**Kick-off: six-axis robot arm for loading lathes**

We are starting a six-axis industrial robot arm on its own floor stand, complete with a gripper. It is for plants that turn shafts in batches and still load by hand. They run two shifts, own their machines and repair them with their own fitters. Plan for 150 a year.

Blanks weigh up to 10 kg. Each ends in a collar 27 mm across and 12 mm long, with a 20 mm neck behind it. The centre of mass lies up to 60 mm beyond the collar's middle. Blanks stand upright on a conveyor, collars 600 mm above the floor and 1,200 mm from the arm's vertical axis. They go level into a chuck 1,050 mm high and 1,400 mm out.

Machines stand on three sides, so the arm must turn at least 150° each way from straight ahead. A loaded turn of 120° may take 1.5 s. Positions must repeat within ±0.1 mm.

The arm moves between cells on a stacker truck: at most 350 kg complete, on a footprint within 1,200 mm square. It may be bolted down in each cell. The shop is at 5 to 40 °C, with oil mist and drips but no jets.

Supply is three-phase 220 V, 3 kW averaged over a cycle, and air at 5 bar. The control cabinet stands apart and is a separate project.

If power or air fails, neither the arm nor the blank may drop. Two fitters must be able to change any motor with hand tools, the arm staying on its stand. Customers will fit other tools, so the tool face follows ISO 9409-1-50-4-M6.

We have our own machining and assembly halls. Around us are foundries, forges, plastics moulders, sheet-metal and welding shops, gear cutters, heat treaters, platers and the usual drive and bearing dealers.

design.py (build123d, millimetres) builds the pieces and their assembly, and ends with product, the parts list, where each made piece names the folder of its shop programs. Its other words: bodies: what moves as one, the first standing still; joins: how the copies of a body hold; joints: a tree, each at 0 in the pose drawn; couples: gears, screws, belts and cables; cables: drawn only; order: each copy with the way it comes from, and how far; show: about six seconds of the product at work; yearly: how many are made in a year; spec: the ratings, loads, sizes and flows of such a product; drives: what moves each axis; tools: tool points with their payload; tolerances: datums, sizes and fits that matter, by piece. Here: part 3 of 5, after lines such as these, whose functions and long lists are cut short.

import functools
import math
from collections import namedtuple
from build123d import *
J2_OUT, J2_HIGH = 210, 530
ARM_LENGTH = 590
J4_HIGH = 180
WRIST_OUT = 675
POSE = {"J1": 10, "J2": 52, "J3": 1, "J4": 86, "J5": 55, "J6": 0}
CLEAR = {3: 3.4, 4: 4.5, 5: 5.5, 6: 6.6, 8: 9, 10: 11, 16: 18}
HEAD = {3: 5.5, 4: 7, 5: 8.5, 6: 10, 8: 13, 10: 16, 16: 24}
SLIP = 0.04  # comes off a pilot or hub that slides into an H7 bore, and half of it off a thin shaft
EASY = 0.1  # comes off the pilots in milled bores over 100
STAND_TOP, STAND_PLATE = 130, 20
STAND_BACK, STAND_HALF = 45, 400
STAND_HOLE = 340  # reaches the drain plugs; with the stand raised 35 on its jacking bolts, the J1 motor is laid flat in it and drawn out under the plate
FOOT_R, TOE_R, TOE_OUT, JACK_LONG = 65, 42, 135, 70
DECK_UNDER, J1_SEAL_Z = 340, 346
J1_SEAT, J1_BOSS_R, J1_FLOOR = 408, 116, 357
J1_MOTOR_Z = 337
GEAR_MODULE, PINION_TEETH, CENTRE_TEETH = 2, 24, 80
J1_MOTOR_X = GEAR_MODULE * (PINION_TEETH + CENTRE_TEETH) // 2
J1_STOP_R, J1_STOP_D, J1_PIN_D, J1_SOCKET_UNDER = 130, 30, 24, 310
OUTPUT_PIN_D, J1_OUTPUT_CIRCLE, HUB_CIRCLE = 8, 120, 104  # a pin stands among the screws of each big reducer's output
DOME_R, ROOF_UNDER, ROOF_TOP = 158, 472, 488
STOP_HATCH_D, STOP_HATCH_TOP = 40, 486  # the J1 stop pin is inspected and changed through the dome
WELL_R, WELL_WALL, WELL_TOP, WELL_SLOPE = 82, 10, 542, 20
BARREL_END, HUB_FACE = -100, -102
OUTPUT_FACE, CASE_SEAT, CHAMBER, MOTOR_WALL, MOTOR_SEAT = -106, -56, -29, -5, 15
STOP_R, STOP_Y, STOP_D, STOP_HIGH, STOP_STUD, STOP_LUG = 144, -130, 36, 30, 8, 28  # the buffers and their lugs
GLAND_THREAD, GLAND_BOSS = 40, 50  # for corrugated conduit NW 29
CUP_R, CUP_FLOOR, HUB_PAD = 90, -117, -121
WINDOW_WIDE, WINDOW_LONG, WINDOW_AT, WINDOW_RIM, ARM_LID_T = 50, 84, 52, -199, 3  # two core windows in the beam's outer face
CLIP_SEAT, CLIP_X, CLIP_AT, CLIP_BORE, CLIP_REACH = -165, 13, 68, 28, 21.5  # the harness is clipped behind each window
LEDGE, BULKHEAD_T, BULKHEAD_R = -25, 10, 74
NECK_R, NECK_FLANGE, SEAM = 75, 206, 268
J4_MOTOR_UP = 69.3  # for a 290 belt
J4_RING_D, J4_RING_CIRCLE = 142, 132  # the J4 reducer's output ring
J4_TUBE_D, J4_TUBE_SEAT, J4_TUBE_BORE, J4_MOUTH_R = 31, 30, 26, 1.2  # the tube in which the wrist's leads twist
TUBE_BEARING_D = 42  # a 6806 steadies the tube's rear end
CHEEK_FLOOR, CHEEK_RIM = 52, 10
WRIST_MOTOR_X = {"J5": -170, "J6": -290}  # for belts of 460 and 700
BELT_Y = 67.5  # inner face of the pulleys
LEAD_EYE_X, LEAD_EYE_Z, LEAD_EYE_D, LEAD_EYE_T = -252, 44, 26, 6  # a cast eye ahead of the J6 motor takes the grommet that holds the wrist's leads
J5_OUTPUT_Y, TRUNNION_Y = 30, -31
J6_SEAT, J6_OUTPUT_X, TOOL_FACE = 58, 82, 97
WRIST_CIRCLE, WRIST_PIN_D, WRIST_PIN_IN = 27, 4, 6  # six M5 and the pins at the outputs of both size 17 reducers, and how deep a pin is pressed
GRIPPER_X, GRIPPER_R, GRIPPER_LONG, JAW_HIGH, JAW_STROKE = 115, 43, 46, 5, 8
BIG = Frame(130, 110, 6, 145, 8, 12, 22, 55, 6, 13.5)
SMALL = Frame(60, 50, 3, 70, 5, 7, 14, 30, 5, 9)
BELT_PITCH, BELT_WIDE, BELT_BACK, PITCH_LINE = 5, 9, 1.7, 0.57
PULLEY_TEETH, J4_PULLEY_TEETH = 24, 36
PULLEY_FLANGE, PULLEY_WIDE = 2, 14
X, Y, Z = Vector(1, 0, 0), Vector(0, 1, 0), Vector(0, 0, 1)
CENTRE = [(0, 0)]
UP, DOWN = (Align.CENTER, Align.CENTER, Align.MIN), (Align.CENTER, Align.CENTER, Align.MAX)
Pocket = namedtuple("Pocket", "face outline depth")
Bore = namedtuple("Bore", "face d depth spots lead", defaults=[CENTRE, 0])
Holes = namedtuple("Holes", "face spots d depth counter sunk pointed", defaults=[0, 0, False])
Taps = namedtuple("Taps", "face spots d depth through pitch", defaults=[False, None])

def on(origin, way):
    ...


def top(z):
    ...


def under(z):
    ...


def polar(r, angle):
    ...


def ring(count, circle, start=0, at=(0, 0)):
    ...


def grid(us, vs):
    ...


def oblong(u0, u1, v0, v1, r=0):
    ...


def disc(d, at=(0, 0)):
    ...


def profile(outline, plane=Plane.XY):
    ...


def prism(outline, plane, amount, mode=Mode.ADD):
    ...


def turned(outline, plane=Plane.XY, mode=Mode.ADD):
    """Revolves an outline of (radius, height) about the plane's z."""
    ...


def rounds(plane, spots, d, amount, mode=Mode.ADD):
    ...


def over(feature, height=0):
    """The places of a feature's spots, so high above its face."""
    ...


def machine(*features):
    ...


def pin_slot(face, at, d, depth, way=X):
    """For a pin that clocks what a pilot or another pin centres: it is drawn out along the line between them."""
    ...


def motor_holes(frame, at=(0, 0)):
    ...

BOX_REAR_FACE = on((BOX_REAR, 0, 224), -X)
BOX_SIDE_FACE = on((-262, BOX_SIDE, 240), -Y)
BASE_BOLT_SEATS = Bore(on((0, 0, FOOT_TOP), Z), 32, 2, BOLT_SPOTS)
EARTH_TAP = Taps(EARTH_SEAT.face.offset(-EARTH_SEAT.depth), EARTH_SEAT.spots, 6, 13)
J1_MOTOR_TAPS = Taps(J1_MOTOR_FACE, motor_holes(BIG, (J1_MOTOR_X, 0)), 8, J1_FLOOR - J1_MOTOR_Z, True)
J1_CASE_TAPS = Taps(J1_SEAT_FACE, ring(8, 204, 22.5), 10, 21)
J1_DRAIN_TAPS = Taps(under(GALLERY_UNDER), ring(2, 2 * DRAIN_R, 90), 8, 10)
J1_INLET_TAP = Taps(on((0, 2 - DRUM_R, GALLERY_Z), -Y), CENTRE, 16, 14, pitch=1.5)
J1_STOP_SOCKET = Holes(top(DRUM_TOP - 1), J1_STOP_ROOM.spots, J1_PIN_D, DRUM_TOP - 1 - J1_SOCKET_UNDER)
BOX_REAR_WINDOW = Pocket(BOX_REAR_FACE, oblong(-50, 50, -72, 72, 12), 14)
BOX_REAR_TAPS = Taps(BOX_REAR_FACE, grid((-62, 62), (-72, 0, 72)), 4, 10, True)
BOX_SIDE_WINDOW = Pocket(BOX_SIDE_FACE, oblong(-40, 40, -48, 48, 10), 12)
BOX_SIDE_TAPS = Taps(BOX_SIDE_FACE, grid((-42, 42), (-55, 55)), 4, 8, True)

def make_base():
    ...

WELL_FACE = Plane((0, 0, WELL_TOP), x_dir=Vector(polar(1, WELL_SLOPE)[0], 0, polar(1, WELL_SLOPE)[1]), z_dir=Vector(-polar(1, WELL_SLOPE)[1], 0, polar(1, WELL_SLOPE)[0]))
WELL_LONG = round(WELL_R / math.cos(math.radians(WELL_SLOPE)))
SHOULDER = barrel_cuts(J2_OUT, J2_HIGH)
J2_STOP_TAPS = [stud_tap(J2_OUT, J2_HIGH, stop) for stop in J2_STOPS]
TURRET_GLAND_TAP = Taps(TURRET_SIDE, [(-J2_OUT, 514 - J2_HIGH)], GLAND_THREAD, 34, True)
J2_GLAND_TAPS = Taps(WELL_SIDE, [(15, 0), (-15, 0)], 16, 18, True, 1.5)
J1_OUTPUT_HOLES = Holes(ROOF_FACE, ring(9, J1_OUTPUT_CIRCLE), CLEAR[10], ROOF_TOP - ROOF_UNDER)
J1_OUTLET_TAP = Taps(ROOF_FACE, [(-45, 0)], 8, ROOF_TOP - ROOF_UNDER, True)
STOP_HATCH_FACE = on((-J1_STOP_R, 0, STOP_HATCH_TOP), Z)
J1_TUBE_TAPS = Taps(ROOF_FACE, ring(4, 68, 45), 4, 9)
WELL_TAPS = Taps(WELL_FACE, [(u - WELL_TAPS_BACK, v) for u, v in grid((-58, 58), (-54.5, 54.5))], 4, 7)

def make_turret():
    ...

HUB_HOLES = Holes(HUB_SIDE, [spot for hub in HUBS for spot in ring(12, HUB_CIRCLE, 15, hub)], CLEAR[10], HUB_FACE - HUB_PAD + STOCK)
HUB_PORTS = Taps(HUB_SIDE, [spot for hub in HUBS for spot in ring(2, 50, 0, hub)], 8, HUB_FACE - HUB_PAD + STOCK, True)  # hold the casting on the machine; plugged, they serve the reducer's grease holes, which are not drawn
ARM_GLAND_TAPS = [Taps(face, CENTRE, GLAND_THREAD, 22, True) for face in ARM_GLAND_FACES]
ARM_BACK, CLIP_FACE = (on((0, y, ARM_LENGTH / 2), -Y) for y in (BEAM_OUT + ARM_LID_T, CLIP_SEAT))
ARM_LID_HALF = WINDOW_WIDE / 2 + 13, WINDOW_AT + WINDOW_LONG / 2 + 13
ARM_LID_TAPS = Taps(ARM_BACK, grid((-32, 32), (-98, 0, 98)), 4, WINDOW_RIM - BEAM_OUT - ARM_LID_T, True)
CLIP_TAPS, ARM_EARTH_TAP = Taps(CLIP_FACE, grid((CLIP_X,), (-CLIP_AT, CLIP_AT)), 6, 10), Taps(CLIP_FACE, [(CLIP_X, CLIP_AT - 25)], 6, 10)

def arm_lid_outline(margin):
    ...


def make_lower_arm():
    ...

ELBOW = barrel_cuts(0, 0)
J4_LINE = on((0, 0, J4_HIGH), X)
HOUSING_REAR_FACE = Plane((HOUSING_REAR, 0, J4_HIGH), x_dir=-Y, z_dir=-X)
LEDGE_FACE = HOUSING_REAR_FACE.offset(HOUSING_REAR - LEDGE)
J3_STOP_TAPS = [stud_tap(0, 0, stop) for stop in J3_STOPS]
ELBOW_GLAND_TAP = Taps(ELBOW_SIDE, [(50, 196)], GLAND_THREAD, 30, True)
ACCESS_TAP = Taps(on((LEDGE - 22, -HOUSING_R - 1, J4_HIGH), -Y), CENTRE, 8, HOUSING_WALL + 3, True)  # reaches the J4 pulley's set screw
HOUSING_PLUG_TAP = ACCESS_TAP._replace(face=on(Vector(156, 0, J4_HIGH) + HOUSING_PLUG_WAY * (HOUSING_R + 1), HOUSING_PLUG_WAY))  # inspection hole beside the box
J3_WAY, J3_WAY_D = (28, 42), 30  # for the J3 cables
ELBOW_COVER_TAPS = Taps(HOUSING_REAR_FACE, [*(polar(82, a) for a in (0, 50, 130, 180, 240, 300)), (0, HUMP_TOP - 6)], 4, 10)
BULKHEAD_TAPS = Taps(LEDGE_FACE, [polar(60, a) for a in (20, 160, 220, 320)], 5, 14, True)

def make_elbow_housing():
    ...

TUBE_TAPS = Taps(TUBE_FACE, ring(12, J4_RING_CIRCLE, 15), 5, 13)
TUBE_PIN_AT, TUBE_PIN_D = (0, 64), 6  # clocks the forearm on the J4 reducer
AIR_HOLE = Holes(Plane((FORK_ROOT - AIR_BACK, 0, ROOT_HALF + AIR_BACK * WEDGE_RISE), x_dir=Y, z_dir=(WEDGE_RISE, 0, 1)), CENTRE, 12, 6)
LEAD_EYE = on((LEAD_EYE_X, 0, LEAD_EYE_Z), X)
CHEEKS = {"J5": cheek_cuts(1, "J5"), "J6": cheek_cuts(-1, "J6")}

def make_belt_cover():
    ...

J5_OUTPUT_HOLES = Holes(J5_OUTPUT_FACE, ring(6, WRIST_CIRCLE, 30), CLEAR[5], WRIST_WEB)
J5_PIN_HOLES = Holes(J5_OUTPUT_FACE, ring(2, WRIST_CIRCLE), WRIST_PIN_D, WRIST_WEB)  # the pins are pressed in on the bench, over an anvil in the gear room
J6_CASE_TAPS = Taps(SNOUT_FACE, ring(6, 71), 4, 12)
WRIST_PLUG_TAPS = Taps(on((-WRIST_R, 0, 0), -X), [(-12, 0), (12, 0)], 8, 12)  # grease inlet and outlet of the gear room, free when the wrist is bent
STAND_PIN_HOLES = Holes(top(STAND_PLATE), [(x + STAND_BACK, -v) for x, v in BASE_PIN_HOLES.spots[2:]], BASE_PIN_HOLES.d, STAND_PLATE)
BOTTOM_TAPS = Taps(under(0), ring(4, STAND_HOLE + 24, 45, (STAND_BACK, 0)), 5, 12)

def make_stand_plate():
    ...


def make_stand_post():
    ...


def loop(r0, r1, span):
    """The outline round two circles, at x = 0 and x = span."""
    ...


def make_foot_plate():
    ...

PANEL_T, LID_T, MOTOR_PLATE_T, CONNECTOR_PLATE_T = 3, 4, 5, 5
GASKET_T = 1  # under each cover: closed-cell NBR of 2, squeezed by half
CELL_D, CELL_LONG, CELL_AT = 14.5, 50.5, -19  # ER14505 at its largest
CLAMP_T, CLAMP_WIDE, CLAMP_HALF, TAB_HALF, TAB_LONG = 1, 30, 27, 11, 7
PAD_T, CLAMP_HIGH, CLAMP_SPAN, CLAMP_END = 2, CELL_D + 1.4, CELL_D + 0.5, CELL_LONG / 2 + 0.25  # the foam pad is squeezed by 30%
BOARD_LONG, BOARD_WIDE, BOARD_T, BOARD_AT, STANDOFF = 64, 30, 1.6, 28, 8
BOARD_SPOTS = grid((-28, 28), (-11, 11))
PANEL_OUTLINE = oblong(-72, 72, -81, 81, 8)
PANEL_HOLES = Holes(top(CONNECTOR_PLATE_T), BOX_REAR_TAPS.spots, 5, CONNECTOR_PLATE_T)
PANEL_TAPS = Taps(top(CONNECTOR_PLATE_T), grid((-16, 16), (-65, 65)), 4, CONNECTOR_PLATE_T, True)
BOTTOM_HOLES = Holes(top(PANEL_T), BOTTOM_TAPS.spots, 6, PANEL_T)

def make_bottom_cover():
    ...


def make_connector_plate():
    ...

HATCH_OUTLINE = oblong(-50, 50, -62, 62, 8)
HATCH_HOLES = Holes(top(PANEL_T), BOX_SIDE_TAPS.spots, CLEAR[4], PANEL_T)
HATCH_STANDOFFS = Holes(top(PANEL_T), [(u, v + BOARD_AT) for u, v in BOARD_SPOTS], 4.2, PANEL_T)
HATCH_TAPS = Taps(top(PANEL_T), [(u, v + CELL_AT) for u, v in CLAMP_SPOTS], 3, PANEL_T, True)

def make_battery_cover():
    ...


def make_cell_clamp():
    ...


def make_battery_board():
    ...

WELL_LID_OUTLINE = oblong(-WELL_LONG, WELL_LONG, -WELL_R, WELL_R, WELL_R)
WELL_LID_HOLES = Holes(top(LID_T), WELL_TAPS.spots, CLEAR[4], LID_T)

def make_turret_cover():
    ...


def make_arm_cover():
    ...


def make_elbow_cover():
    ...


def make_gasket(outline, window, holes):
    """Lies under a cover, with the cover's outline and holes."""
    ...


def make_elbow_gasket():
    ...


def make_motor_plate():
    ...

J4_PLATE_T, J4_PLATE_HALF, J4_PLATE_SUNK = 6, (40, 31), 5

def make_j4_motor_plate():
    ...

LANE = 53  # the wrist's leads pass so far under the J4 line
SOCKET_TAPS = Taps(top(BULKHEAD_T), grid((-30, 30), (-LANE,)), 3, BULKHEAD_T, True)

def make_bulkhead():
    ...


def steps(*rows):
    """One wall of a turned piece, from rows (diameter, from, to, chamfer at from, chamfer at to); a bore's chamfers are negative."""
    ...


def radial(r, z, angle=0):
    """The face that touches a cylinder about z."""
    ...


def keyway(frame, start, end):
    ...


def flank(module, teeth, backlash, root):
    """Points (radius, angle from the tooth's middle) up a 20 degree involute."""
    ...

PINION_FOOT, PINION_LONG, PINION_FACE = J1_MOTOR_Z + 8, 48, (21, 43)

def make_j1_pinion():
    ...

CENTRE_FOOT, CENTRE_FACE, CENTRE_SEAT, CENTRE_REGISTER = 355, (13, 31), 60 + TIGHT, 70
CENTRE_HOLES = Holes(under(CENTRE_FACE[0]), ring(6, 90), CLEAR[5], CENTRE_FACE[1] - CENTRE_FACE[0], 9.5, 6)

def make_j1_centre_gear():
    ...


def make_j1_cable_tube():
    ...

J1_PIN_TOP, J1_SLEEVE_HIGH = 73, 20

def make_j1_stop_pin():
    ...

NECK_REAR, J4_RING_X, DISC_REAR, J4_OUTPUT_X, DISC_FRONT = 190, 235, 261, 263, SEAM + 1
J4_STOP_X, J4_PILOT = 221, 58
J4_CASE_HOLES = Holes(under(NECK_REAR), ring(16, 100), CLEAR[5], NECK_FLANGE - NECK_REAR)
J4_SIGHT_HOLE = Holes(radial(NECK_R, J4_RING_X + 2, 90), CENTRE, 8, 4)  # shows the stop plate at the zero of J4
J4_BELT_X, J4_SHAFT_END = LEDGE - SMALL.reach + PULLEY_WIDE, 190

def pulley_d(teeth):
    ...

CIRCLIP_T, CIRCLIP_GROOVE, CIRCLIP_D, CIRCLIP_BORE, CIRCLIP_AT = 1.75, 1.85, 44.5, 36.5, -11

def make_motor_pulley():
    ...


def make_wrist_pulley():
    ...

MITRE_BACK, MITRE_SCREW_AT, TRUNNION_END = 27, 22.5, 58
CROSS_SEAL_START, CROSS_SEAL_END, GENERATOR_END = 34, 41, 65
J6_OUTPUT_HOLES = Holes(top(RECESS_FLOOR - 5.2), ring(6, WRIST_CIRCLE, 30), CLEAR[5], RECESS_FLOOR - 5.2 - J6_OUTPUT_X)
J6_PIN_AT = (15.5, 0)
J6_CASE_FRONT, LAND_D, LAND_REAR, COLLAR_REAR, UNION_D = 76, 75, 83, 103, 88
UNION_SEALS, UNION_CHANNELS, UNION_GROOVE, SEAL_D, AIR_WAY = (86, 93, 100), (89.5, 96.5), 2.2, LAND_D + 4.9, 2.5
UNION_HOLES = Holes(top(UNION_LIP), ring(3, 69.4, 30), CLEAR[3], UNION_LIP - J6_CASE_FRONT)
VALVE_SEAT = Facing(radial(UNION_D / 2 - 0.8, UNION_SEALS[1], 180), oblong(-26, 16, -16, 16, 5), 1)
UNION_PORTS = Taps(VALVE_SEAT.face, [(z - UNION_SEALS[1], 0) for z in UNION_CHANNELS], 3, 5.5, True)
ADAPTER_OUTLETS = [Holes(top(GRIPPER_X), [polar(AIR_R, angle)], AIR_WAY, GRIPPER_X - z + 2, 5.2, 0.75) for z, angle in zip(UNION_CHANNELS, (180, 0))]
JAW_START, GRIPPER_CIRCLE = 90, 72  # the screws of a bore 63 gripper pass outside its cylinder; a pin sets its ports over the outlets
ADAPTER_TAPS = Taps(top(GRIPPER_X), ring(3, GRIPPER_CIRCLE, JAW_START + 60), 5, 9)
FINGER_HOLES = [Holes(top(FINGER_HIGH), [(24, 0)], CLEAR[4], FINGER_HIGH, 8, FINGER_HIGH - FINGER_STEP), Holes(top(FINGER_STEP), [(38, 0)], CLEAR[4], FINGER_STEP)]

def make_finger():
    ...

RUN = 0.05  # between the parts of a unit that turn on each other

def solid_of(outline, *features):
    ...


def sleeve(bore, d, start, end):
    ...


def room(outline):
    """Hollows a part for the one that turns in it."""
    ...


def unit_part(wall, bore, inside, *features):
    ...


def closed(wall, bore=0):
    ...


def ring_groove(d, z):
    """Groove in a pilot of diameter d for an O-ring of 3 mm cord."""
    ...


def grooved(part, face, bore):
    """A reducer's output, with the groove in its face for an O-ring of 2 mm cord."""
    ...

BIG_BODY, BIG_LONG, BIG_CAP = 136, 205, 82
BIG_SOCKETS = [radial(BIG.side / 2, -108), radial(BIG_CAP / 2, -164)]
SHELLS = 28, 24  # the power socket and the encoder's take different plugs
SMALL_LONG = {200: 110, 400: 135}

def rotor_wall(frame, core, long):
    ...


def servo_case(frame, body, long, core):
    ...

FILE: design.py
def make_big_motor():
    half = BIG.side / 2
    with BuildPart() as motor:
        add(servo_case(BIG, BIG_BODY, BIG_LONG, 76))
        for z in (-BIG.flange - 12, 22 - BIG_BODY):  # seams between end shields and stator
            with BuildSketch(top(z)) as seam:
                Rectangle(BIG.side + 2, BIG.side + 2)
                Rectangle(BIG.side - 2, BIG.side - 2, mode=Mode.SUBTRACT)
            extrude(seam.sketch, 1.5, mode=Mode.SUBTRACT)
        with BuildSketch(top(-BIG.flange - 12)):  # flutes between the stator's ribs
            with PolarLocations(half, 4), Locations(*grid((0,), (-31, -22, 22, 31))):
                Rectangle(4, 4)
        extrude(amount=BIG.flange + 35.5 - BIG_BODY, mode=Mode.SUBTRACT)
        turned([(0, -BIG_LONG), (34, -BIG_LONG, 5), (36, -182), (BIG_CAP / 2, -180, 1), (BIG_CAP / 2, -BIG_BODY - 8, 2), (54, -BIG_BODY - 6, 3), (54, -BIG_BODY), (0, -BIG_BODY)])
        for socket, shell in zip(BIG_SOCKETS, SHELLS):
            prism(oblong(-17, 17, -17, 17, 4), socket.offset(-5), 8)
            rounds(socket, CENTRE, shell, 16)
        room(closed(rotor_wall(BIG, 76, BIG_LONG)))
    return motor.part


def small_sockets(watts):
    return [radial(SMALL.side / 2, z) for z in (-22, 26 - SMALL_LONG[watts])]


def make_small_motor(watts):
    with BuildPart() as motor:
        add(servo_case(SMALL, SMALL_LONG[watts], SMALL_LONG[watts], 34))
        for socket in small_sockets(watts):  # each with its keyed plug in it
            prism(oblong(-8, 8, -10, 10, 2), socket, 12)
        room(closed(rotor_wall(SMALL, 34, SMALL_LONG[watts])))
    return motor.part


SHAFT_END_TAP = Taps(top(BIG.reach), CENTRE, 6, 16)


def make_rotor(frame, core, long):
    with BuildPart() as rotor:
        turned(closed(rotor_wall(frame, core, long)))
        prism(oblong(frame.reach * 0.3, frame.reach - 1, SLIP / 4 - frame.key / 2, frame.key / 2 - SLIP / 4, frame.key / 3), radial(0, 0), frame.key_top)
        if frame is BIG:
            machine(SHAFT_END_TAP)
    return rotor.part


PLUG_OUTLET = Plane((34, 0, 48), x_dir=Z, z_dir=X)


def make_plug(shell):
    """Right-angle MS plug."""
    r = shell / 2
    with BuildPart() as plug:
        turned([(r, 3), (r + 4, 3, 1), (r + 4, 22, 2), (r - 1, 24), (r - 1, 34), (0, 34), (0, 16), (r, 16)])
        with BuildSketch(top(34)) as bend:
            Circle(r - 1.5)
        revolve(bend.sketch, Axis((14, 0, 34), Y), 90)
        turned([(0, -20), (r - 1, -20), (r - 1, -14), (r + 0.5, -14), (r + 0.5, -4), (r - 5, 0), (0, 0)], PLUG_OUTLET)
    return plug.part


# J1: hollow cycloidal reducer, size 50C; heights are those of the base
J1_INPUT_WALL = steps((70 - SLIP, 383, 386, 0.5), (104, 386, 398), (70, 398, 415), (80, 415, 425), (70, 425, 440))
J1_OUTPUT_WALL = steps((150 - EASY, 402, 425), (166, 425, 445), (150 - EASY, 445, ROOF_UNDER, 0, 0.5))
J1_FLANGE_TOP = J1_SEAT + 22
J1_CASE_HOLES = Holes(top(J1_FLANGE_TOP), J1_CASE_TAPS.spots, CLEAR[10], J1_FLANGE_TOP - J1_SEAT)
J1_OUTPUT_TAPS = Taps(top(ROOF_UNDER), J1_OUTPUT_HOLES.spots, 10, 18)
J1_DOWEL_SEAT = Holes(top(ROOF_UNDER), [(-J1_OUTPUT_CIRCLE / 2, 0)], OUTPUT_PIN_D, 12)
J1_GREASE_WAY = Holes(top(ROOF_UNDER), J1_OUTLET_TAP.spots, 6, ROOF_UNDER - 402)
J1_INPUT_TAPS = Taps(under(386), CENTRE_HOLES.spots, 5, 12, True)


def make_j1_reducer_case():
    with BuildPart() as case:
        turned(closed(steps((182 - EASY, J1_SEAT - 8, J1_SEAT, 0.5), (222, J1_SEAT, J1_FLANGE_TOP), (182, J1_FLANGE_TOP, 464)), 140))
        ring_groove(182, J1_SEAT - 4)
        room(closed(J1_OUTPUT_WALL))
        machine(J1_CASE_HOLES)
    return case.part


# J2 and J3: one model of cycloidal reducer, size 80N, in two ratios; z runs from the output face into the barrel. Its faces are ordered as drawn
RV_SEAT, RV_FLANGE, RV_MOTOR = CASE_SEAT - OUTPUT_FACE, 24, MOTOR_SEAT - OUTPUT_FACE
RV_OUTPUT_WALL = steps((130 - EASY, 0, 20, 0.5), (146, 20, 56), (130 - EASY, 56, 76))
RV_GEAR_TIP, RV_SHAFT_END, RV_GEAR_END = 28, RV_MOTOR - BIG.reach, RV_MOTOR - 9
RV_INPUT_WALL, RV_INPUT_ROOM = (steps((24, tip, 58, 0.5), (38, 58, RV_GEAR_END)) for tip in (RV_GEAR_TIP, RV_GEAR_TIP - 8))
RV_CASE_HOLES = Holes(top(RV_SEAT), ELBOW.case_taps.spots, CLEAR[8], RV_FLANGE)
RV_OUTPUT_TAPS = Taps(under(0), HUB_HOLES.spots[:12], 10, 19)
RV_DOWEL_SEAT = Holes(under(0), [(-HUB_CIRCLE / 2, 0)], OUTPUT_PIN_D, 12)


def make_rv_case():
    with BuildPart() as case:
        turned(closed(steps((160, 8, RV_SEAT - RV_FLANGE), (190, RV_SEAT - RV_FLANGE, RV_SEAT), (160 - EASY, RV_SEAT, 70, 0, 1)), 100))
        ring_groove(160, RV_SEAT + 8)
        room(closed(RV_OUTPUT_WALL))
        machine(RV_CASE_HOLES)
    return case.part


def make_rv_input():
    """Comes loose with the reducer; a bolt through it draws it on to the end of the motor's keyed shaft."""
    with BuildPart() as gear:
        turned(closed(RV_INPUT_WALL, CLEAR[6]))
        machine(Bore(top(RV_GEAR_END), BIG.shaft, RV_GEAR_END - RV_SHAFT_END, lead=0.5))
        keyway(BIG, RV_SHAFT_END, RV_GEAR_END)
    return gear.part


# J4: hollow strain wave reducer, size 32. The circular spline stands on the neck, and the outer ring of the crossed roller bearing turns with the forearm; heights are the elbow's x
J4_INPUT_WALL = steps((52, 172, 200), (44, 200, 218), (70, 218, 230), (44, 230, 257))
J4_CASE_WALL = steps((J4_PILOT - SLIP, 203, NECK_FLANGE, 0.5), (112, NECK_FLANGE, 242), (120, 242, 254), (112, 254, 257))
J4_OUTPUT_WALL = steps((J4_RING_D, J4_RING_X, DISC_REAR, 0.5, 0.5), (86 - SLIP, DISC_REAR, J4_OUTPUT_X, 0, 0.5))
J4_CASE_TAPS = Taps(under(NECK_FLANGE), J4_CASE_HOLES.spots, 5, 11)
J4_RING_HOLES = Holes(under(J4_RING_X), TUBE_TAPS.spots, CLEAR[5], DISC_REAR - J4_RING_X)
J4_DOWEL_SEAT = Holes(top(DISC_REAR), [(0, -TUBE_PIN_AT[1])], TUBE_PIN_D, 6)
J4_INPUT_TAP = Taps(radial(26, J4_SHAFT_END - 9), CENTRE, 5, 8, True)

# J5 and J6: strain wave reducers, size 17; heights from the wrist centre
# Their outputs are ordered with a radial slot for each pin. It slides in by hand, so that no pressing force passes a crossed roller bearing
J5_INPUT_WALL = steps((16, 40, 46), (30, 46, 58), (13, 58, BELT_Y), (10 - SLIP / 2, BELT_Y, BELT_Y + PULLEY_WIDE, 0, 0.5))
J5_OUTPUT_WALL = steps((44 - SLIP, J5_OUTPUT_Y, 35, 0.5), (54, 35, 41), (44, 41, 45))
J5_CASE_WALL = steps((62 - SLIP, J5_OUTPUT_Y + 3, CHEEK_FLOOR, 0.5), (79, CHEEK_FLOOR, CHEEK_FLOOR + 10), (56, CHEEK_FLOOR + 10, 65.5))
J5_CASE_HOLES = Holes(top(CHEEK_FLOOR + 10), CHEEKS["J5"].hub_taps.spots, CLEAR[4], 10)
J5_OUTPUT_TAPS = Taps(under(J5_OUTPUT_Y), J5_OUTPUT_HOLES.spots, 5, 10.5)
J5_PIN_SLOTS = [pin_slot(under(J5_OUTPUT_Y), at, WRIST_PIN_D, 5) for at in J5_PIN_HOLES.spots]
J6_INPUT_WALL, J6_INPUT_ROOM = steps((16, 55, 59), (30, 59, 69 - RUN, 0, 0.5)), steps((30, 55, 69 - RUN))
J6_OUTPUT_WALL = steps((40, 69, 71), (52, 71, 76), (40 - SLIP, 76, J6_OUTPUT_X, 0, 0.5))
J6_CASE_WALL = steps((48 - SLIP, J6_SEAT - 2.5, J6_SEAT, 0.3), (79 - SLIP, J6_SEAT, J6_CASE_FRONT, 0, 0.5), (62, J6_CASE_FRONT, 79))
J6_CASE_HOLES = Holes(top(J6_CASE_FRONT), J6_CASE_TAPS.spots, CLEAR[4], J6_CASE_FRONT - J6_SEAT, 7.4, 4.5)
UNION_TAPS = Taps(top(J6_CASE_FRONT), UNION_HOLES.spots, 3, 8)
J6_OUTPUT_TAPS = Taps(top(J6_OUTPUT_X), J6_OUTPUT_HOLES.spots, 5, 10)
J6_PIN_SLOT = pin_slot(top(J6_OUTPUT_X), J6_PIN_AT, WRIST_PIN_D, 5)


def make_j6_wave_generator():
    with BuildPart() as generator:
        turned(closed(J6_INPUT_WALL, 8))
        prism(oblong(3 + SLIP / 2, 5, -4, 4), top(56), GENERATOR_END - 56)  # its bore has a flat
        machine(Bore(top(69), 14, 69 - GENERATOR_END))  # room for the washer and screw that draw it against the shaft's shoulder
    return generator.part


MITRE_MODULE, MITRE_TEETH, MITRE_FACE = 1.5, 20, 6
MITRE_TAP = Taps(radial(11, MITRE_SCREW_AT), CENTRE, 4, 8, True)


def make_mitre_gear():
    """Stock mitre gear; the apex of its cone is the origin."""
    r, slope = MITRE_MODULE * MITRE_TEETH / 2, math.sqrt(0.5)
    cone, root = r / slope, -1.25 * MITRE_MODULE
    toe = 1 - MITRE_FACE / cone
    side = [polar(*p) for p in flank(MITRE_MODULE, MITRE_TEETH / slope, 0.1, cone + root)]
    side = [(root - 0.3, side[0][1])] + [(u - cone, v) for u, v in side]
    heel = side + [(h, -v) for h, v in reversed(side)]
    back = [Plane((r * k, 0, r * k), x_dir=(slope, 0, -slope), z_dir=(slope, 0, slope)) for k in (1, toe)]
    foot = (r + root * slope, r - root * slope)
    with BuildPart() as tooth:
        loft([profile([(h * k, v * k) for h, v in heel], plane) for k, plane in zip((1, toe), back)])
    with BuildPart() as gear:
        turned([(5, foot[1] * toe * 0.98), (foot[0] * toe * 0.98, foot[1] * toe * 0.98), (foot[0] * 1.01, foot[1] * 1.01), (11, 19), (11, MITRE_BACK - 1), (6.5, MITRE_BACK - 1), (6.5, MITRE_BACK), (5, MITRE_BACK)])
        with PolarLocations(0, MITRE_TEETH):
            add(tooth.part)
        machine(MITRE_TAP)
    return gear.part


def make_belt(teeth, span):
    # From a motor pulley at x = 0 to its mate. Only the belt's back is drawn, without its teeth
    r0, r1 = pulley_d(PULLEY_TEETH) / 2, pulley_d(teeth) / 2
    with BuildPart() as belt:
        extrude(loop(r0 + BELT_BACK, r1 + BELT_BACK, span), BELT_WIDE)
        extrude(loop(r0, r1, span), BELT_WIDE, mode=Mode.SUBTRACT)
    return belt.part


# Three-jaw pneumatic gripper, bore 63; z from its mounting face
GRIPPER_HOLES = Holes(top(GRIPPER_LONG), ADAPTER_TAPS.spots, CLEAR[5], GRIPPER_LONG, 9, GRIPPER_LONG - 32.5)
GRIPPER_PIN_SLOT = pin_slot(under(0), (0, -GRIPPER_CIRCLE / 2), WRIST_PIN_D, 5, Y)
JAW_IN, JAW_OUT = 16, 43
JAW_TAPS = Taps(top(GRIPPER_LONG + JAW_HIGH), [spot for holes in FINGER_HOLES for spot in holes.spots], 4, 10)
AIR_PORTS = [radial(GRIPPER_R, z, JAW_START + 180) for z in (8, 26)]
REAR_PORTS = Holes(under(0), [outlet.spots[0] for outlet in ADAPTER_OUTLETS], AIR_WAY, 6)


def jaw_section(gap):
    low, neck = GRIPPER_LONG - 10, GRIPPER_LONG - 5
    half = [(9 + gap, low - gap), (9 + gap, neck + gap), (6 + gap, neck + gap), (6 + gap, GRIPPER_LONG + JAW_HIGH)]
    return half + [(-u, v) for u, v in reversed(half)]


def make_gripper_body():
    with BuildPart() as gripper:
        turned(closed(steps((2 * GRIPPER_R, 0, GRIPPER_LONG, 1, 1))))
        machine(Bore(under(0), 36, 2.5), GRIPPER_HOLES, GRIPPER_PIN_SLOT, REAR_PORTS)
        for k in range(3):
            prism(jaw_section(RUN), Plane.YZ.rotated((0, 0, JAW_START + 120 * k)).offset(JAW_IN - JAW_STROKE + 3), GRIPPER_R, Mode.SUBTRACT)
        rounds(top(6), ring(6, 2 * GRIPPER_R - 2, JAW_START + 45)[::2] + ring(3, 2 * GRIPPER_R - 2, JAW_START + 80), 4, GRIPPER_LONG, Mode.SUBTRACT)  # switch grooves
        for port in AIR_PORTS:  # the fittings of its side ports, blanked off
            turned([(0, -2), (5, -2), (5, 7), (4, 7), (4, 11), (0, 11)], port)
    return gripper.part


VALVE_HIGH, VALVE_INLETS = 9, [(0, 8.5), (0, -8.5)]


def make_holding_valve():
    """Shuts both sides of the gripper's piston in when neither tube has pressure."""
    with BuildPart() as valve:
        prism(oblong(-8, 8, -13, 13, 2), Plane.XY, VALVE_HIGH)
        rounds(Plane.XY, VALVE_INLETS, 8, 15)
        machine(Holes(top(15), VALVE_INLETS, 4, 11), Holes(top(VALVE_HIGH), UNION_PORTS.spots, 3.2, VALVE_HIGH))
    return valve.part


def make_valve_screw():
    with BuildPart() as screw:
        add(hex_piece(5, 3, 3, VALVE_HIGH + 4))
        machine(Holes(under(-VALVE_HIGH - 4), CENTRE, 1.4, VALVE_HIGH))
    return screw.part


def make_circlip():
    with BuildPart() as clip:
        turned(sleeve(CIRCLIP_BORE, CIRCLIP_D, -CIRCLIP_T / 2, CIRCLIP_T / 2))
        prism(oblong(0, CIRCLIP_D, -3, 3), top(-CIRCLIP_T), 2 * CIRCLIP_T, Mode.SUBTRACT)
    return clip.part


def make_gripper_jaw():
    with BuildPart() as jaw:
        prism(jaw_section(0), Plane.YZ.offset(JAW_IN), JAW_OUT - JAW_IN)
        machine(JAW_TAPS)
    return jaw.part


# Size 24B heavy-duty connector
CONNECTOR_DEEP, HOOD_PEGS = 16, [(-48, 36), (48, 36)]


def make_connector():
    with BuildPart() as connector:
        prism(oblong(-21.5, 21.5, -70, 70, 4), top(0), 4)
        prism(oblong(-21.5, 21.5, -60, 60, 5), top(0), 28)
        prism(oblong(-17, 17, -54, 54, 3), top(0), -CONNECTOR_DEEP)
        prism(oblong(15, 17, -50, 50), top(0), -56)  # the cables are tied to this bar
        for x, (y, z) in grid((-23.5, 21.5), HOOD_PEGS):  # locking levers, closed over the hood's pegs
            prism(oblong(y - 7, y + 7, 10, z + 7, 6), Plane.YZ.offset(x), 2)
            rounds(Plane.YZ.offset(x), [(y, z)], 5, 2, Mode.SUBTRACT)
        machine(Holes(top(4), PANEL_TAPS.spots, CLEAR[4], 4), Pocket(top(28), oblong(-17, 17, -54, 54, 3), 14))
    return connector.part


HOOD_OUTLET = top(104)


def make_hood():
    with BuildPart() as hood:
        prism([(-60, 28), (60, 28), (60, 60, 10), (30, 82, 10), (-30, 82, 10), (-60, 60, 10)], Plane.YZ.offset(-21.5), 43)
        prism(oblong(-17, 17, -54, 54, 3), top(28), -12)
        rounds(Plane.YZ.offset(-25), HOOD_PEGS, 5, 50)
        turned([(0, -24), (19, -24), (19, -14), (16, -14), (16, 0, 3), (0, 0)], HOOD_OUTLET)
    return hood.part


LUG_T, LUG_END = 2, Plane((-24, 0, 7), x_dir=Y, z_dir=-X)


def make_earth_lug():
    with BuildPart() as lug:
        rounds(Plane.XY, CENTRE, 12, LUG_T)
        prism([(-4, 0), (-7, 0), (-12, 4), (-12, 4 + LUG_T), (-6.5, LUG_T), (-4, LUG_T)], Plane.XZ.offset(-3), 6)
        rounds(LUG_END, CENTRE, 7, -13)
        machine(Holes(top(LUG_T), CENTRE, 6.4, LUG_T))
    return lug.part


def make_harness_clip():
    """Its rubber lining and its steel band are drawn as one."""
    outer, middle = CLIP_BORE / 2 + 1.5, on((-CLIP_REACH, -7, CLIP_BORE / 2 + 1.5), Y)
    with BuildPart() as clip:
        prism(oblong(-CLIP_REACH, 6, -7, 7), Plane.XY, LUG_T)
        rounds(middle, CENTRE, 2 * outer, 14)
        rounds(middle, CENTRE, CLIP_BORE, 14, Mode.SUBTRACT)
        machine(Holes(top(LUG_T), CENTRE, CLEAR[6], LUG_T))
    return clip.part


# Connector of the wrist's harness, in the bulkhead's cable way; heights from the bulkhead's front
SOCKET_FRONT, SOCKET_END, PLUG_END = -10, 22, 36
RELIEF_FRONT, RELIEF_LONG, RELIEF_SQUEEZE = -34, 10, 0.3  # a clamp on a tongue grips the leads that J3 moves, ahead of their crimps; its halves and screws are drawn as one
# Each lead has a plug of its own that passes the J4 tube: power and encoder of J5, the same of J6, and two air tubes, from the middle of the lane
WRIST_PINS = [(-5.5, -3.5), (16, -3.5), (5.5, -3.5), (-16, -3.5), (-11, 8), (11, 8)]
POWER_PLUG, SIGNAL_PLUG = (9.6, 13.8), (8.2, 12.8)  # 2 x 3 poles at 4.2 for 600 V, each in a shroud of its own; 2 x 4 poles at 3


def lane(half_wide, half_high, r):
    return oblong(-half_wide, half_wide, -LANE - half_high, half_high - LANE, r)


def make_wrist_socket():
    with BuildPart() as socket:
        prism(lane(24, 12, 6.5), top(SOCKET_FRONT), SOCKET_END - SOCKET_FRONT)
        prism(lane(35, 10, 4), top(BULKHEAD_T), 3)
        prism(oblong(-20, 20, -LANE - 11, -LANE - 7.5), top(SOCKET_FRONT), RELIEF_FRONT - SOCKET_FRONT)
        prism(lane(24, 12, 6.5), top(RELIEF_FRONT), RELIEF_LONG)
        machine(Holes(top(BULKHEAD_T + 3), SOCKET_TAPS.spots, CLEAR[3], 3))
        machine(*[Holes(top(RELIEF_FRONT + RELIEF_LONG), [(u, v - LANE)], d - RELIEF_SQUEEZE, RELIEF_LONG) for (u, v), (_, d) in zip(WRIST_PINS, WRIST_LEADS)])
        for (u, v), size in zip(WRIST_PINS, 2 * [POWER_PLUG, SIGNAL_PLUG]):
            with Locations((u, v - LANE, SOCKET_END)):
                Box(*size, 8, align=DOWN, mode=Mode.SUBTRACT)
    return socket.part


def make_wrist_plug(size):
    with BuildPart() as plug:
        with Locations((0, 0, PLUG_END)):
            Box(*size, PLUG_END - SOCKET_END + 8, align=DOWN)
    return plug.part


# Where the leads lie in the grommets, with their diameters
J3_LEADS = [((-4, 0), 9), ((5, 0), 7)]
WRIST_LEADS = [((-3.7, 3.7), 7), ((3.7, 3.7), 7), ((-3.7, -3.7), 7), ((3.7, -3.7), 7), ((8.2, 0), 4), ((-8.2, 0), 4)]
AIR_LEADS = [((2.4, 0), 4), ((-2.4, 0), 4)]


def make_grommet(hole, long, leads):
    """Split rubber plug, a little larger than its hole; it grips the leads."""
    with BuildPart() as grommet:
        turned(closed(steps((hole * 1.04, -long, 0, 1))))
        machine(*[Holes(top(0), [at], d + 0.1, long) for at, d in leads])
    return grommet.part


GROMMET_ENDS = -3, LEAD_EYE_T + 2


def make_tube_grommet():
    """Split rubber plug that the forearm's eye squeezes on to the leads; its flange takes their pull as they twist."""
    rear, front = GROMMET_ENDS
    with BuildPart() as grommet:
        turned(closed(steps((LEAD_EYE_D + 1.2, rear, LEAD_EYE_T, 1.5), (LEAD_EYE_D + 5, LEAD_EYE_T, front))))
        machine(*[Holes(top(front), [at], d + 0.1, front - rear) for at, d in WRIST_LEADS])
    return grommet.part


def make_gland(thread, long, flats, high, bore):
    with BuildPart() as gland:
        turned([(bore / 2, -long), (thread / 2, -long), (thread / 2, 0), (flats / 2 - 1, 0), (flats / 2 - 1, high, 3), (bore / 2, high)])
        with BuildSketch() as hexagon:
            RegularPolygon(flats / 2, 6, major_radius=False)
            Circle(bore / 2, mode=Mode.SUBTRACT)
        extrude(hexagon.sketch, high / 4)
    return gland.part


# ---------------------------------------------------------------- standard parts

def hex_socket(flats, z, deep):
    with BuildSketch(top(z)) as socket:
        RegularPolygon(flats / 2, 6, major_radius=False)
    extrude(socket.sketch, -deep, mode=Mode.SUBTRACT)


KEY = {3: 2.5, 4: 3, 5: 4, 6: 5, 8: 6, 10: 8, 16: 14}


@functools.cache
def cap_screw(d, long):
    with BuildPart() as screw:
        turned(closed(steps((d, -long, 0), (HEAD[d], 0, d, 0, d / 10))))
        hex_socket(KEY[d], d, d / 2)
    return screw.part


def button_screw(d, long):
    head = {3: 5.7, 6: 10.5}[d]
    with BuildPart() as screw:
        turned([(0, -long), (d / 2, -long), (d / 2, 0), (head / 2, 0), (head / 2, 0.55 * d, 0.45 * d), (0, 0.55 * d)])
        hex_socket(2 * d / 3, 0.55 * d, d / 3)
    return screw.part


@functools.cache
def set_screw(d, long):
    with BuildPart() as screw:
        turned(closed(steps((d, -long, 0, 0.5))))
        hex_socket(d / 2, 0, 2)
    return screw.part


def hex_piece(flats, high, d, long=0):
    """A hexagon bolt, or with no length a nut."""
    with BuildPart() as piece:
        with BuildSketch():
            RegularPolygon(flats / 2, 6, major_radius=False)
        extrude(amount=high)
        rounds(Plane.XY, CENTRE, d, -long if long else high, Mode.ADD if long else Mode.SUBTRACT)
    return piece.part


def dowel(d, long):
    return solid_of(closed(steps((d, 0, long, d / 10, d / 10))))


def o_ring(bore, cord):
    with BuildPart() as seal:
        Torus((bore + cord) / 2, cord / 2)
    return seal.part


def bearing(bore, d, wide):
    # Inner and outer ring; the row of balls is drawn as a ridge in the outer ring, and cage and seals are left out
    land, race = (bore + (d - bore) * part for part in (0.32, 0.2))
    inner = steps((land, 0, wide / 3), (race, wide / 3, 2 * wide / 3), (land, 2 * wide / 3, wide))
    return unit_part(inner, bore, []), unit_part(steps((d, 0, wide)), race, [inner])


# ---------------------------------------------------------------- where everything stands

BASE = Rot(0, 0, -90)
TURRET = BASE * Rot(0, 0, POSE["J1"])
ARM = TURRET * Pos(J2_OUT, 0, J2_HIGH) * Rot(0, POSE["J2"], 0)
ARM_TOP = ARM * Pos(0, 0, ARM_LENGTH)
HOUSING = ARM_TOP * Rot(0, POSE["J3"], 0)
FOREARM = HOUSING * Pos(WRIST_OUT, 0, J4_HIGH) * Rot(POSE["J4"], 0, 0)
WRIST = FOREARM * Rot(0, POSE["J5"], 0)
LEFT, RIGHT, AHEAD, FLIP = on((0, 0, 0), Y).location, on((0, 0, 0), -Y).location, on((0, 0, 0), X).location, Rot(180, 0, 0)

STAND = BASE * Pos(-STAND_BACK, 0, 0)
DECK = STAND * Pos(0, 0, STAND_TOP - STAND_PLATE)
FEET = [STAND * Rot(0, 0, 90 * k) * Pos(STAND_HALF, STAND_HALF, 0) * Rot(0, 0, 45) for k in range(4)]

EARTH, ARM_EARTH = BASE * over(EARTH_TAP)[0], ARM * over(ARM_EARTH_TAP)[0] * Rot(0, 0, 90)
PANEL = BASE * BOX_REAR_FACE.offset(GASKET_T).location
CONNECTOR = PANEL * Pos(0, 0, CONNECTOR_PLATE_T)
HATCH = BASE * BOX_SIDE_FACE.offset(PANEL_T + GASKET_T).location * Rot(0, 180, 0)
BOARD = HATCH * Pos(0, BOARD_AT, STANDOFF)
CELLS = [HATCH * Pos(-CELL_LONG / 2, CELL_AT + side * CLAMP_SPAN / 2, PANEL_T + CELL_D / 2) * Rot(0, 90, 0) for side in (1, -1)]

J1_MOTOR = BASE * Pos(J1_MOTOR_X, 0, J1_MOTOR_Z) * Rot(0, 0, 90)
J1_STOP = BASE * over(J1_STOP_SOCKET)[0]
J1_ROTOR = BASE * Pos(J1_MOTOR_X, 0, 0) * Rot(0, 0, 180 / PINION_TEETH)
RV_AXIS, BIG_AXIS = (Plane((0, y, 0), x_dir=-X, z_dir=way).location for y, way in ((OUTPUT_FACE, Y), (MOTOR_SEAT, -Y)))
SHOULDER_AXIS = TURRET * Pos(J2_OUT, 0, J2_HIGH)
J2_MOTOR, J3_MOTOR = SHOULDER_AXIS * BIG_AXIS, HOUSING * BIG_AXIS
BIG_MOTORS = [J1_MOTOR, J2_MOTOR, J3_MOTOR]
BIG_ROTORS = [J1_ROTOR * Pos(0, 0, J1_MOTOR_Z), J2_MOTOR, J3_MOTOR]
PLUGS = [motor * socket.location * Rot(0, 0, turn) for motor, turns in zip(BIG_MOTORS, ((-90, -90), (-90, -90), (90, 90))) for socket, turn in zip(BIG_SOCKETS, turns)]
BARRELS = [(TURRET, SHOULDER), (HOUSING, ELBOW)]
BUFFERS = [frame * taps.face.location for frame, both_ends in ((TURRET, J2_STOP_TAPS), (HOUSING, J3_STOP_TAPS)) for taps in both_ends]
CONDUIT_GLANDS = [frame * at for frame, taps in ((TURRET, TURRET_GLAND_TAP), (ARM, ARM_GLAND_TAPS[0]), (ARM, ARM_GLAND_TAPS[1]), (HOUSING, ELBOW_GLAND_TAP)) for at in over(taps)]
CABLE_GLANDS = [TURRET * at for at in over(J2_GLAND_TAPS)]
GLAND_LONG, GLAND_HIGH, CONDUIT_D = 12, 30, 34.5  # corrugated conduit NW 29

J4_FIXED = HOUSING * J4_LINE.location
J4_TURNED, J4_INPUT = J4_FIXED * Rot(0, 0, POSE["J4"]), J4_FIXED * Rot(0, 0, 180)
BULKHEAD = HOUSING * LEDGE_FACE.location
J4_MOTOR = BULKHEAD * Pos(0, J4_MOTOR_UP, J4_PLATE_SUNK - J4_PLATE_T)
STOP_PLATE = J4_TURNED * J4_RING_HOLES.face.location
J5_MOTOR, J6_MOTOR = (FOREARM * Plane((WRIST_MOTOR_X[axis], side * CHEEK_FLOOR, 0), x_dir=X, z_dir=side * Y).location for axis, side in (("J5", 1), ("J6", -1)))
WRIST_MOTORS = [J5_MOTOR, J6_MOTOR]
MOTOR_PULLEYS = [BULKHEAD * Pos(0, J4_MOTOR_UP, LEDGE - J4_BELT_X), *(motor * Pos(0, 0, BELT_Y - CHEEK_FLOOR) for motor in WRIST_MOTORS)]
BELT_ON = PULLEY_FLANGE + 0.5
J5_FIXED, CROSS, J6_FIXED = FOREARM * LEFT, WRIST * RIGHT, WRIST * AHEAD
WRIST_PULLEYS = [frame * Pos(0, 0, BELT_Y + PULLEY_WIDE) * FLIP for frame in (J5_FIXED, CROSS)]
J6_INPUT = J6_FIXED * Rot(0, 0, 180 / MITRE_TEETH)
WRIST_BEARINGS = [frame * Pos(0, 0, z) for frame, z in ((CROSS, MITRE_BACK), (CROSS, TRUNNION_END - 6), (J6_FIXED, MITRE_BACK), (J6_FIXED, 47))]
J3_GROMMET, TUBE_GROMMET, AIR_GROMMET = HOUSING * Pos(*J3_WAY, 92) * FLIP, FOREARM * LEAD_EYE.location, FOREARM * over(AIR_HOLE, 1)[0]
COVERS = [FOREARM * cheek.seat.face.offset(GASKET_T).location for cheek in CHEEKS.values()]
VALVE = J6_FIXED * VALVE_SEAT.face.location
FLANGE = J6_FIXED * Rot(0, 0, POSE["J6"])
GRIPPER = FLANGE * Pos(0, 0, GRIPPER_X)
JAWS = [GRIPPER * Rot(0, 0, JAW_START + 120 * k) for k in range(3)]
FINGERS = [at * Pos(0, 0, GRIPPER_LONG + JAW_HIGH) for at in JAWS]


def screws(frame, taps, clamps, long):
    """Cap screws in the tapped holes of a pattern, through so much metal."""
    return [frame * at * cap_screw(taps.d, long) for at in over(taps, clamps)]


def grub(frame, taps, tip_r, long):
    """A set screw in a radial hole, with its tip at that radius."""
    r = Vector(taps.face.origin.X, taps.face.origin.Y).length
    return frame * over(taps, tip_r + long - r)[0] * set_screw(taps.d, long)


if __name__ == "__main__":
    post, foot, jack, jack_nut, washer = make_stand_post(), make_foot_plate(), hex_piece(24, 10, 16, JACK_LONG), hex_piece(24, 14.8, 16), solid_of(sleeve(17, 30, 0, 3))
    cell, standoff = solid_of(sleeve(0, CELL_D, 0, CELL_LONG)), solid_of(sleeve(3, 4.2, 0, STANDOFF))
    big_motor, big_rotor, motor_plug, encoder_plug = make_big_motor(), make_rotor(BIG, 76, BIG_LONG), *map(make_plug, SHELLS)
    wrist_motor, wrist_rotor = make_small_motor(200), make_rotor(SMALL, 34, SMALL_LONG[200])
    rv_case, rv_output, rv_input = make_rv_case(), grooved(unit_part(RV_OUTPUT_WALL, 0, [RV_INPUT_ROOM], RV_OUTPUT_TAPS, RV_DOWEL_SEAT), under(0), 80), make_rv_input()
    motor_ring, rv_ring, hub_ring, buffer = o_ring(110, 3), o_ring(155, 3), o_ring(80, 2), solid_of(closed(steps((8, -STOP_STUD, 0), (STOP_D, 0, STOP_HIGH, 0, 1))))
    conduit_gland, cable_gland = make_gland(GLAND_THREAD, GLAND_LONG, 48, GLAND_HIGH, 32), make_gland(16, 8, 19, 22, 10)
    j1_bearing, j4_bearing, tube_bearing, j5_bearing, small_bearing = bearing(60, 78, 10), bearing(40, 52, 7), bearing(J4_TUBE_SEAT, TUBE_BEARING_D, 7), bearing(40, 62, 12), bearing(10, 22, 6)
    motor_plate, motor_pulley, wrist_pulley, mitre, cover = make_motor_plate(), make_motor_pulley(), make_wrist_pulley(), make_mitre_gear(), make_belt_cover()
    union_seal = solid_of(sleeve(LAND_D, SEAL_D + 0.4, -1, 1))
    jaw, finger, lug, clip, valve_screw, wrist_pin = make_gripper_jaw(), make_finger(), make_earth_lug(), make_harness_clip(), make_valve_screw(), dowel(WRIST_PIN_D, 10)

    assembly = Compound(children=[
        DECK * make_stand_plate(),  # Stand plate-1
        DECK * Pos(0, 0, -GASKET_T) * make_gasket(disc(STAND_HOLE + 44, (STAND_BACK, 0)), disc(STAND_HOLE, (STAND_BACK, 0)), BOTTOM_HOLES),  # Bottom gasket-1
        DECK * Pos(0, 0, -PANEL_T - GASKET_T) * make_bottom_cover(),  # Bottom cover-1
        *screws(DECK, BOTTOM_TAPS, PANEL_T + GASKET_T, 12),  # Bottom cover screw
        *[at * Pos(0, 0, STAND_PLATE) * post for at in FEET],  # Stand post
        *[at * foot for at in FEET],  # Foot plate
        *[at * Pos(TOE_OUT, 0, JACK_LONG) * jack for at in FEET],  # Jacking bolt
        *[at * Pos(TOE_OUT, 0, STAND_PLATE) * jack_nut for at in FEET],  # Lock nut
        *[DECK * at * dowel(12, 40) for at in over(STAND_PIN_HOLES, -18)],  # Base pin
        BASE * make_base(),  # Base-1
        *[BASE * at * washer for at in over(BASE_BOLT_SEATS, -2)],  # Base washer
        *[BASE * at * cap_screw(16, 50) for at in over(BASE_BOLT_SEATS, 1)],  # Base bolt
        *[at * lug for at in (EARTH, ARM_EARTH)],  # Earth lug
        *[at * Pos(0, 0, LUG_T) * cap_screw(6, 10) for at in (EARTH, ARM_EARTH)],  # Earth screw
        PANEL * Pos(0, 0, -GASKET_T) * make_gasket(PANEL_OUTLINE, BOX_REAR_WINDOW.outline, PANEL_HOLES),  # Connector gasket-1
        PANEL * make_connector_plate(),  # Connector plate-1
        *screws(BASE, BOX_REAR_TAPS, CONNECTOR_PLATE_T + GASKET_T, 12),  # Connector plate screw
        CONNECTOR * make_connector(),  # Base connector-1
        *screws(PANEL, PANEL_TAPS, 4, 8),  # Connector screw
        CONNECTOR * make_hood(),  # Cable hood-1
        HATCH * Pos(0, 0, PANEL_T) * make_gasket(HATCH_OUTLINE, BOX_SIDE_WINDOW.outline, HATCH_HOLES),  # Battery gasket-1
        HATCH * make_battery_cover(),  # Battery cover-1
        *screws(BASE, BOX_SIDE_TAPS, PANEL_T + GASKET_T, 10),  # Battery cover screw
        *[at * cell for at in CELLS],  # Encoder cell
        HATCH * Pos(0, CELL_AT, PANEL_T) * make_cell_clamp(),  # Cell clamp-1
        HATCH * Pos(0, CELL_AT, PANEL_T + CLAMP_HIGH - PAD_T / 2) * Box(25, 25, PAD_T),  # Cell pad-1
        *screws(HATCH, HATCH_TAPS, CLAMP_T, 4),  # Cell clamp screw
        *[HATCH * at * standoff for at in over(HATCH_STANDOFFS, -PANEL_T)],  # Board standoff
        BOARD * make_battery_board(),  # Battery board-1
        *[BOARD * Pos(*spot, BOARD_T) * cap_screw(3, 6) for spot in BOARD_SPOTS],  # Board screw

        *[at * big_motor for at in BIG_MOTORS],  # Servo motor
        *[at * big_rotor for at in BIG_ROTORS],  # Servo rotor
        *[at * motor_plug for at in PLUGS[::2]],  # Motor plug
        *[at * encoder_plug for at in PLUGS[1::2]],  # Encoder plug
        *[at * Pos(0, 0, 1.15) * motor_ring for at in BIG_MOTORS],  # Motor O-ring
        *[s for frame, taps in ((BASE, J1_MOTOR_TAPS), (TURRET, SHOULDER.motor_taps), (HOUSING, ELBOW.motor_taps)) for s in screws(frame, taps, BIG.flange, 30)],  # Motor screw, thread sealant
        *[BASE * at * set_screw(8, 8) for at in over(J1_DRAIN_TAPS)],  # Grease plug, thread sealant
        *[frame * at * set_screw(8, 8) for frame, barrel in BARRELS for at in over(barrel.plugs, -1)],  # Grease plug, thread sealant
        *[ARM * at * FLIP * set_screw(8, 8) for at in over(HUB_PORTS, HUB_PAD - HUB_FACE)],  # Grease plug, thread sealant
        *[frame * at * set_screw(8, 8) for frame, taps in ((TURRET, J1_OUTLET_TAP), (WRIST, WRIST_PLUG_TAPS)) for at in over(taps, -1)],  # Grease plug, thread sealant
        BASE * over(J1_INLET_TAP, -1)[0] * set_screw(16, 10),  # Grease inlet plug, thread sealant-1
        *[at * buffer for at in BUFFERS],  # Stop buffer
        J1_STOP * make_j1_stop_pin(),  # J1 stop pin-1
        J1_STOP * solid_of(sleeve(J1_PIN_D - 0.4, J1_STOP_D, J1_PIN_TOP - J1_SLEEVE_HIGH, J1_PIN_TOP)),  # J1 stop buffer-1
        TURRET * STOP_HATCH_FACE.location * solid_of(closed(steps((STOP_HATCH_D + 0.8, -10, 0, 1), (STOP_HATCH_D + 10, 0, 2, 0, 1)))),  # Stop hatch plug-1

        J1_ROTOR * Pos(0, 0, PINION_FOOT) * make_j1_pinion(),  # J1 pinion-1
        J1_ROTOR * Pos(0, 0, PINION_FOOT + PINION_LONG) * solid_of(sleeve(6.6, 28, 0, 2)),  # Pinion washer-1
        J1_ROTOR * Pos(0, 0, PINION_FOOT + PINION_LONG + 2) * button_screw(6, 16),  # Pinion screw, thread lock-1
        BASE * Pos(0, 0, CENTRE_FOOT) * make_j1_centre_gear(),  # J1 centre gear-1
        *screws(BASE, J1_INPUT_TAPS, 12, 20),  # Centre gear screw, thread lock
        BASE * Pos(0, 0, CENTRE_FOOT) * j1_bearing[0],  # J1 bearing inner ring-1
        BASE * Pos(0, 0, CENTRE_FOOT) * j1_bearing[1],  # J1 bearing outer ring-1
        BASE * Pos(0, 0, J1_SEAL_Z) * solid_of(sleeve(50 - SLIP, 65, 0, 8)),  # J1 oil seal-1
        BASE * make_j1_reducer_case(),  # J1 reducer case-1
        TURRET * grooved(unit_part(J1_OUTPUT_WALL, 53, [J1_INPUT_WALL], J1_OUTPUT_TAPS, J1_DOWEL_SEAT, J1_GREASE_WAY), top(ROOF_UNDER), 100),  # J1 reducer output-1
        TURRET * Pos(0, 0, ROOF_UNDER - 0.75) * o_ring(100, 2),  # J1 output O-ring-1
        *[frame * over(seat, -10)[0] * dowel(OUTPUT_PIN_D, 20) for frame, seat in ((TURRET, J1_DOWEL_SEAT), (ARM * RV_AXIS, RV_DOWEL_SEAT), (ARM_TOP * RV_AXIS, RV_DOWEL_SEAT))],  # Output pin
        BASE * unit_part(J1_INPUT_WALL, 53, [], J1_INPUT_TAPS),  # J1 reducer input-1
        BASE * Pos(0, 0, J1_SEAT - 4) * o_ring(177, 3),  # J1 reducer O-ring-1
        *screws(BASE, J1_CASE_TAPS, J1_FLANGE_TOP - J1_SEAT, 40),  # J1 case screw
        TURRET * make_turret(),  # Turret-1
        *screws(TURRET, J1_OUTPUT_TAPS, ROOF_TOP - ROOF_UNDER, 30),  # J1 output screw
        TURRET * Pos(0, 0, ROOF_TOP) * make_j1_cable_tube(),  # J1 cable tube-1
        TURRET * Pos(0, 0, ROOF_TOP - 0.75) * o_ring(50, 2),  # Tube O-ring-1
        *screws(TURRET, J1_TUBE_TAPS, 4, 10),  # Tube screw
        TURRET * WELL_FACE.location * make_gasket(WELL_LID_OUTLINE, oblong(13 - WELL_LONG, WELL_LONG - 13, 13 - WELL_R, WELL_R - 13, WELL_R - 13), WELL_LID_HOLES),  # Turret gasket-1
        TURRET * WELL_FACE.offset(GASKET_T).location * make_turret_cover(),  # Turret cover-1
        *screws(TURRET, WELL_TAPS, LID_T + GASKET_T, 10),  # Turret cover screw
        *[at * cable_gland for at in CABLE_GLANDS],  # Cable gland
        *[at * conduit_gland for at in CONDUIT_GLANDS],  # Conduit gland

        SHOULDER_AXIS * RV_AXIS * rv_case,  # J2 reducer case-1
        ARM * RV_AXIS * rv_output,  # J2 reducer output-1
        SHOULDER_AXIS * RV_AXIS * rv_input,  # J2 input gear-1
        HOUSING * RV_AXIS * rv_case,  # J3 reducer case-1
        ARM_TOP * RV_AXIS * rv_output,  # J3 reducer output-1
        HOUSING * RV_AXIS * rv_input,  # J3 input gear-1
        *[frame * RV_AXIS * Pos(0, 0, RV_GEAR_TIP) * FLIP * cap_screw(6, 50) for frame in (SHOULDER_AXIS, HOUSING)],  # Input gear bolt, thread lock
        *[frame * RV_AXIS * Pos(0, 0, RV_SEAT + 8) * rv_ring for frame in (SHOULDER_AXIS, HOUSING)],  # Reducer O-ring
        *[s for frame, barrel in BARRELS for s in screws(frame, barrel.case_taps, RV_FLANGE, 40)],  # Reducer case screw
        *[frame * RV_AXIS * Pos(0, 0, 0.75) * hub_ring for frame in (ARM, ARM_TOP)],  # Hub O-ring
        ARM * make_lower_arm(),  # Lower arm-1
        *[s for frame in (ARM, ARM_TOP) for s in screws(frame * RV_AXIS, RV_OUTPUT_TAPS, OUTPUT_FACE - HUB_PAD, 30)],  # Hub screw
        *[ARM * at * clip for at in over(CLIP_TAPS)],  # Harness clip
        *screws(ARM, CLIP_TAPS, LUG_T, 10),  # Harness clip screw
        ARM * ARM_BACK.location * make_gasket(arm_lid_outline(0), oblong(-WINDOW_WIDE / 2, WINDOW_WIDE / 2, 13 - ARM_LID_HALF[1], ARM_LID_HALF[1] - 13, WINDOW_WIDE / 2), Holes(top(ARM_LID_T), ARM_LID_TAPS.spots, CLEAR[4], ARM_LID_T)),  # Arm gasket-1
        ARM * ARM_BACK.offset(GASKET_T).location * make_arm_cover(),  # Arm cover-1
        *screws(ARM, ARM_LID_TAPS, ARM_LID_T + GASKET_T, 10),  # Arm cover screw

        HOUSING * make_elbow_housing(),  # Elbow housing-1
        HOUSING * HOUSING_REAR_FACE.location * make_elbow_gasket(),  # Elbow gasket-1
        HOUSING * HOUSING_REAR_FACE.offset(GASKET_T).location * make_elbow_cover(),  # Elbow cover-1
        *screws(HOUSING, ELBOW_COVER_TAPS, LID_T + GASKET_T, 12),  # Elbow cover screw
        *[HOUSING * over(taps, -1.2)[0] * set_screw(8, 6) for taps in (ACCESS_TAP, HOUSING_PLUG_TAP)],  # Access plug, thread lock
        J4_FIXED * J4_SIGHT_HOLE.face.location * solid_of(closed(steps((J4_SIGHT_HOLE.d + 0.3, -3, 0, 0.5), (J4_SIGHT_HOLE.d + 2, 0, 0.8, 0, 0.3)))),  # Sight plug-1
        BULKHEAD * make_bulkhead(),  # Bulkhead-1
        *screws(HOUSING, BULKHEAD_TAPS, BULKHEAD_T, 20),  # Bulkhead screw
        BULKHEAD * make_wrist_socket(),  # Wrist socket-1
        *[BULKHEAD * Pos(u, v - LANE) * make_wrist_plug(POWER_PLUG) for u, v in WRIST_PINS[0:4:2]],  # Wrist power plug
        *[BULKHEAD * Pos(u, v - LANE) * make_wrist_plug(SIGNAL_PLUG) for u, v in WRIST_PINS[1:4:2]],  # Wrist encoder plug
        *screws(BULKHEAD, SOCKET_TAPS, 3, 10),  # Wrist socket screw
        J3_GROMMET * make_grommet(J3_WAY_D, 14, J3_LEADS),  # J3 grommet-1
        BULKHEAD * j4_bearing[0],  # J4 bearing inner ring-1
        BULKHEAD * j4_bearing[1],  # J4 bearing outer ring-1
        J4_MOTOR * make_small_motor(400),  # J4 motor-1
        J4_MOTOR * make_rotor(SMALL, 34, SMALL_LONG[400]),  # J4 rotor-1
        J4_MOTOR * make_j4_motor_plate(),  # J4 motor plate-1
        *[J4_MOTOR * Pos(*spot, -SMALL.flange) * FLIP * cap_screw(5, 12) for spot in motor_holes(SMALL)],  # J4 motor screw
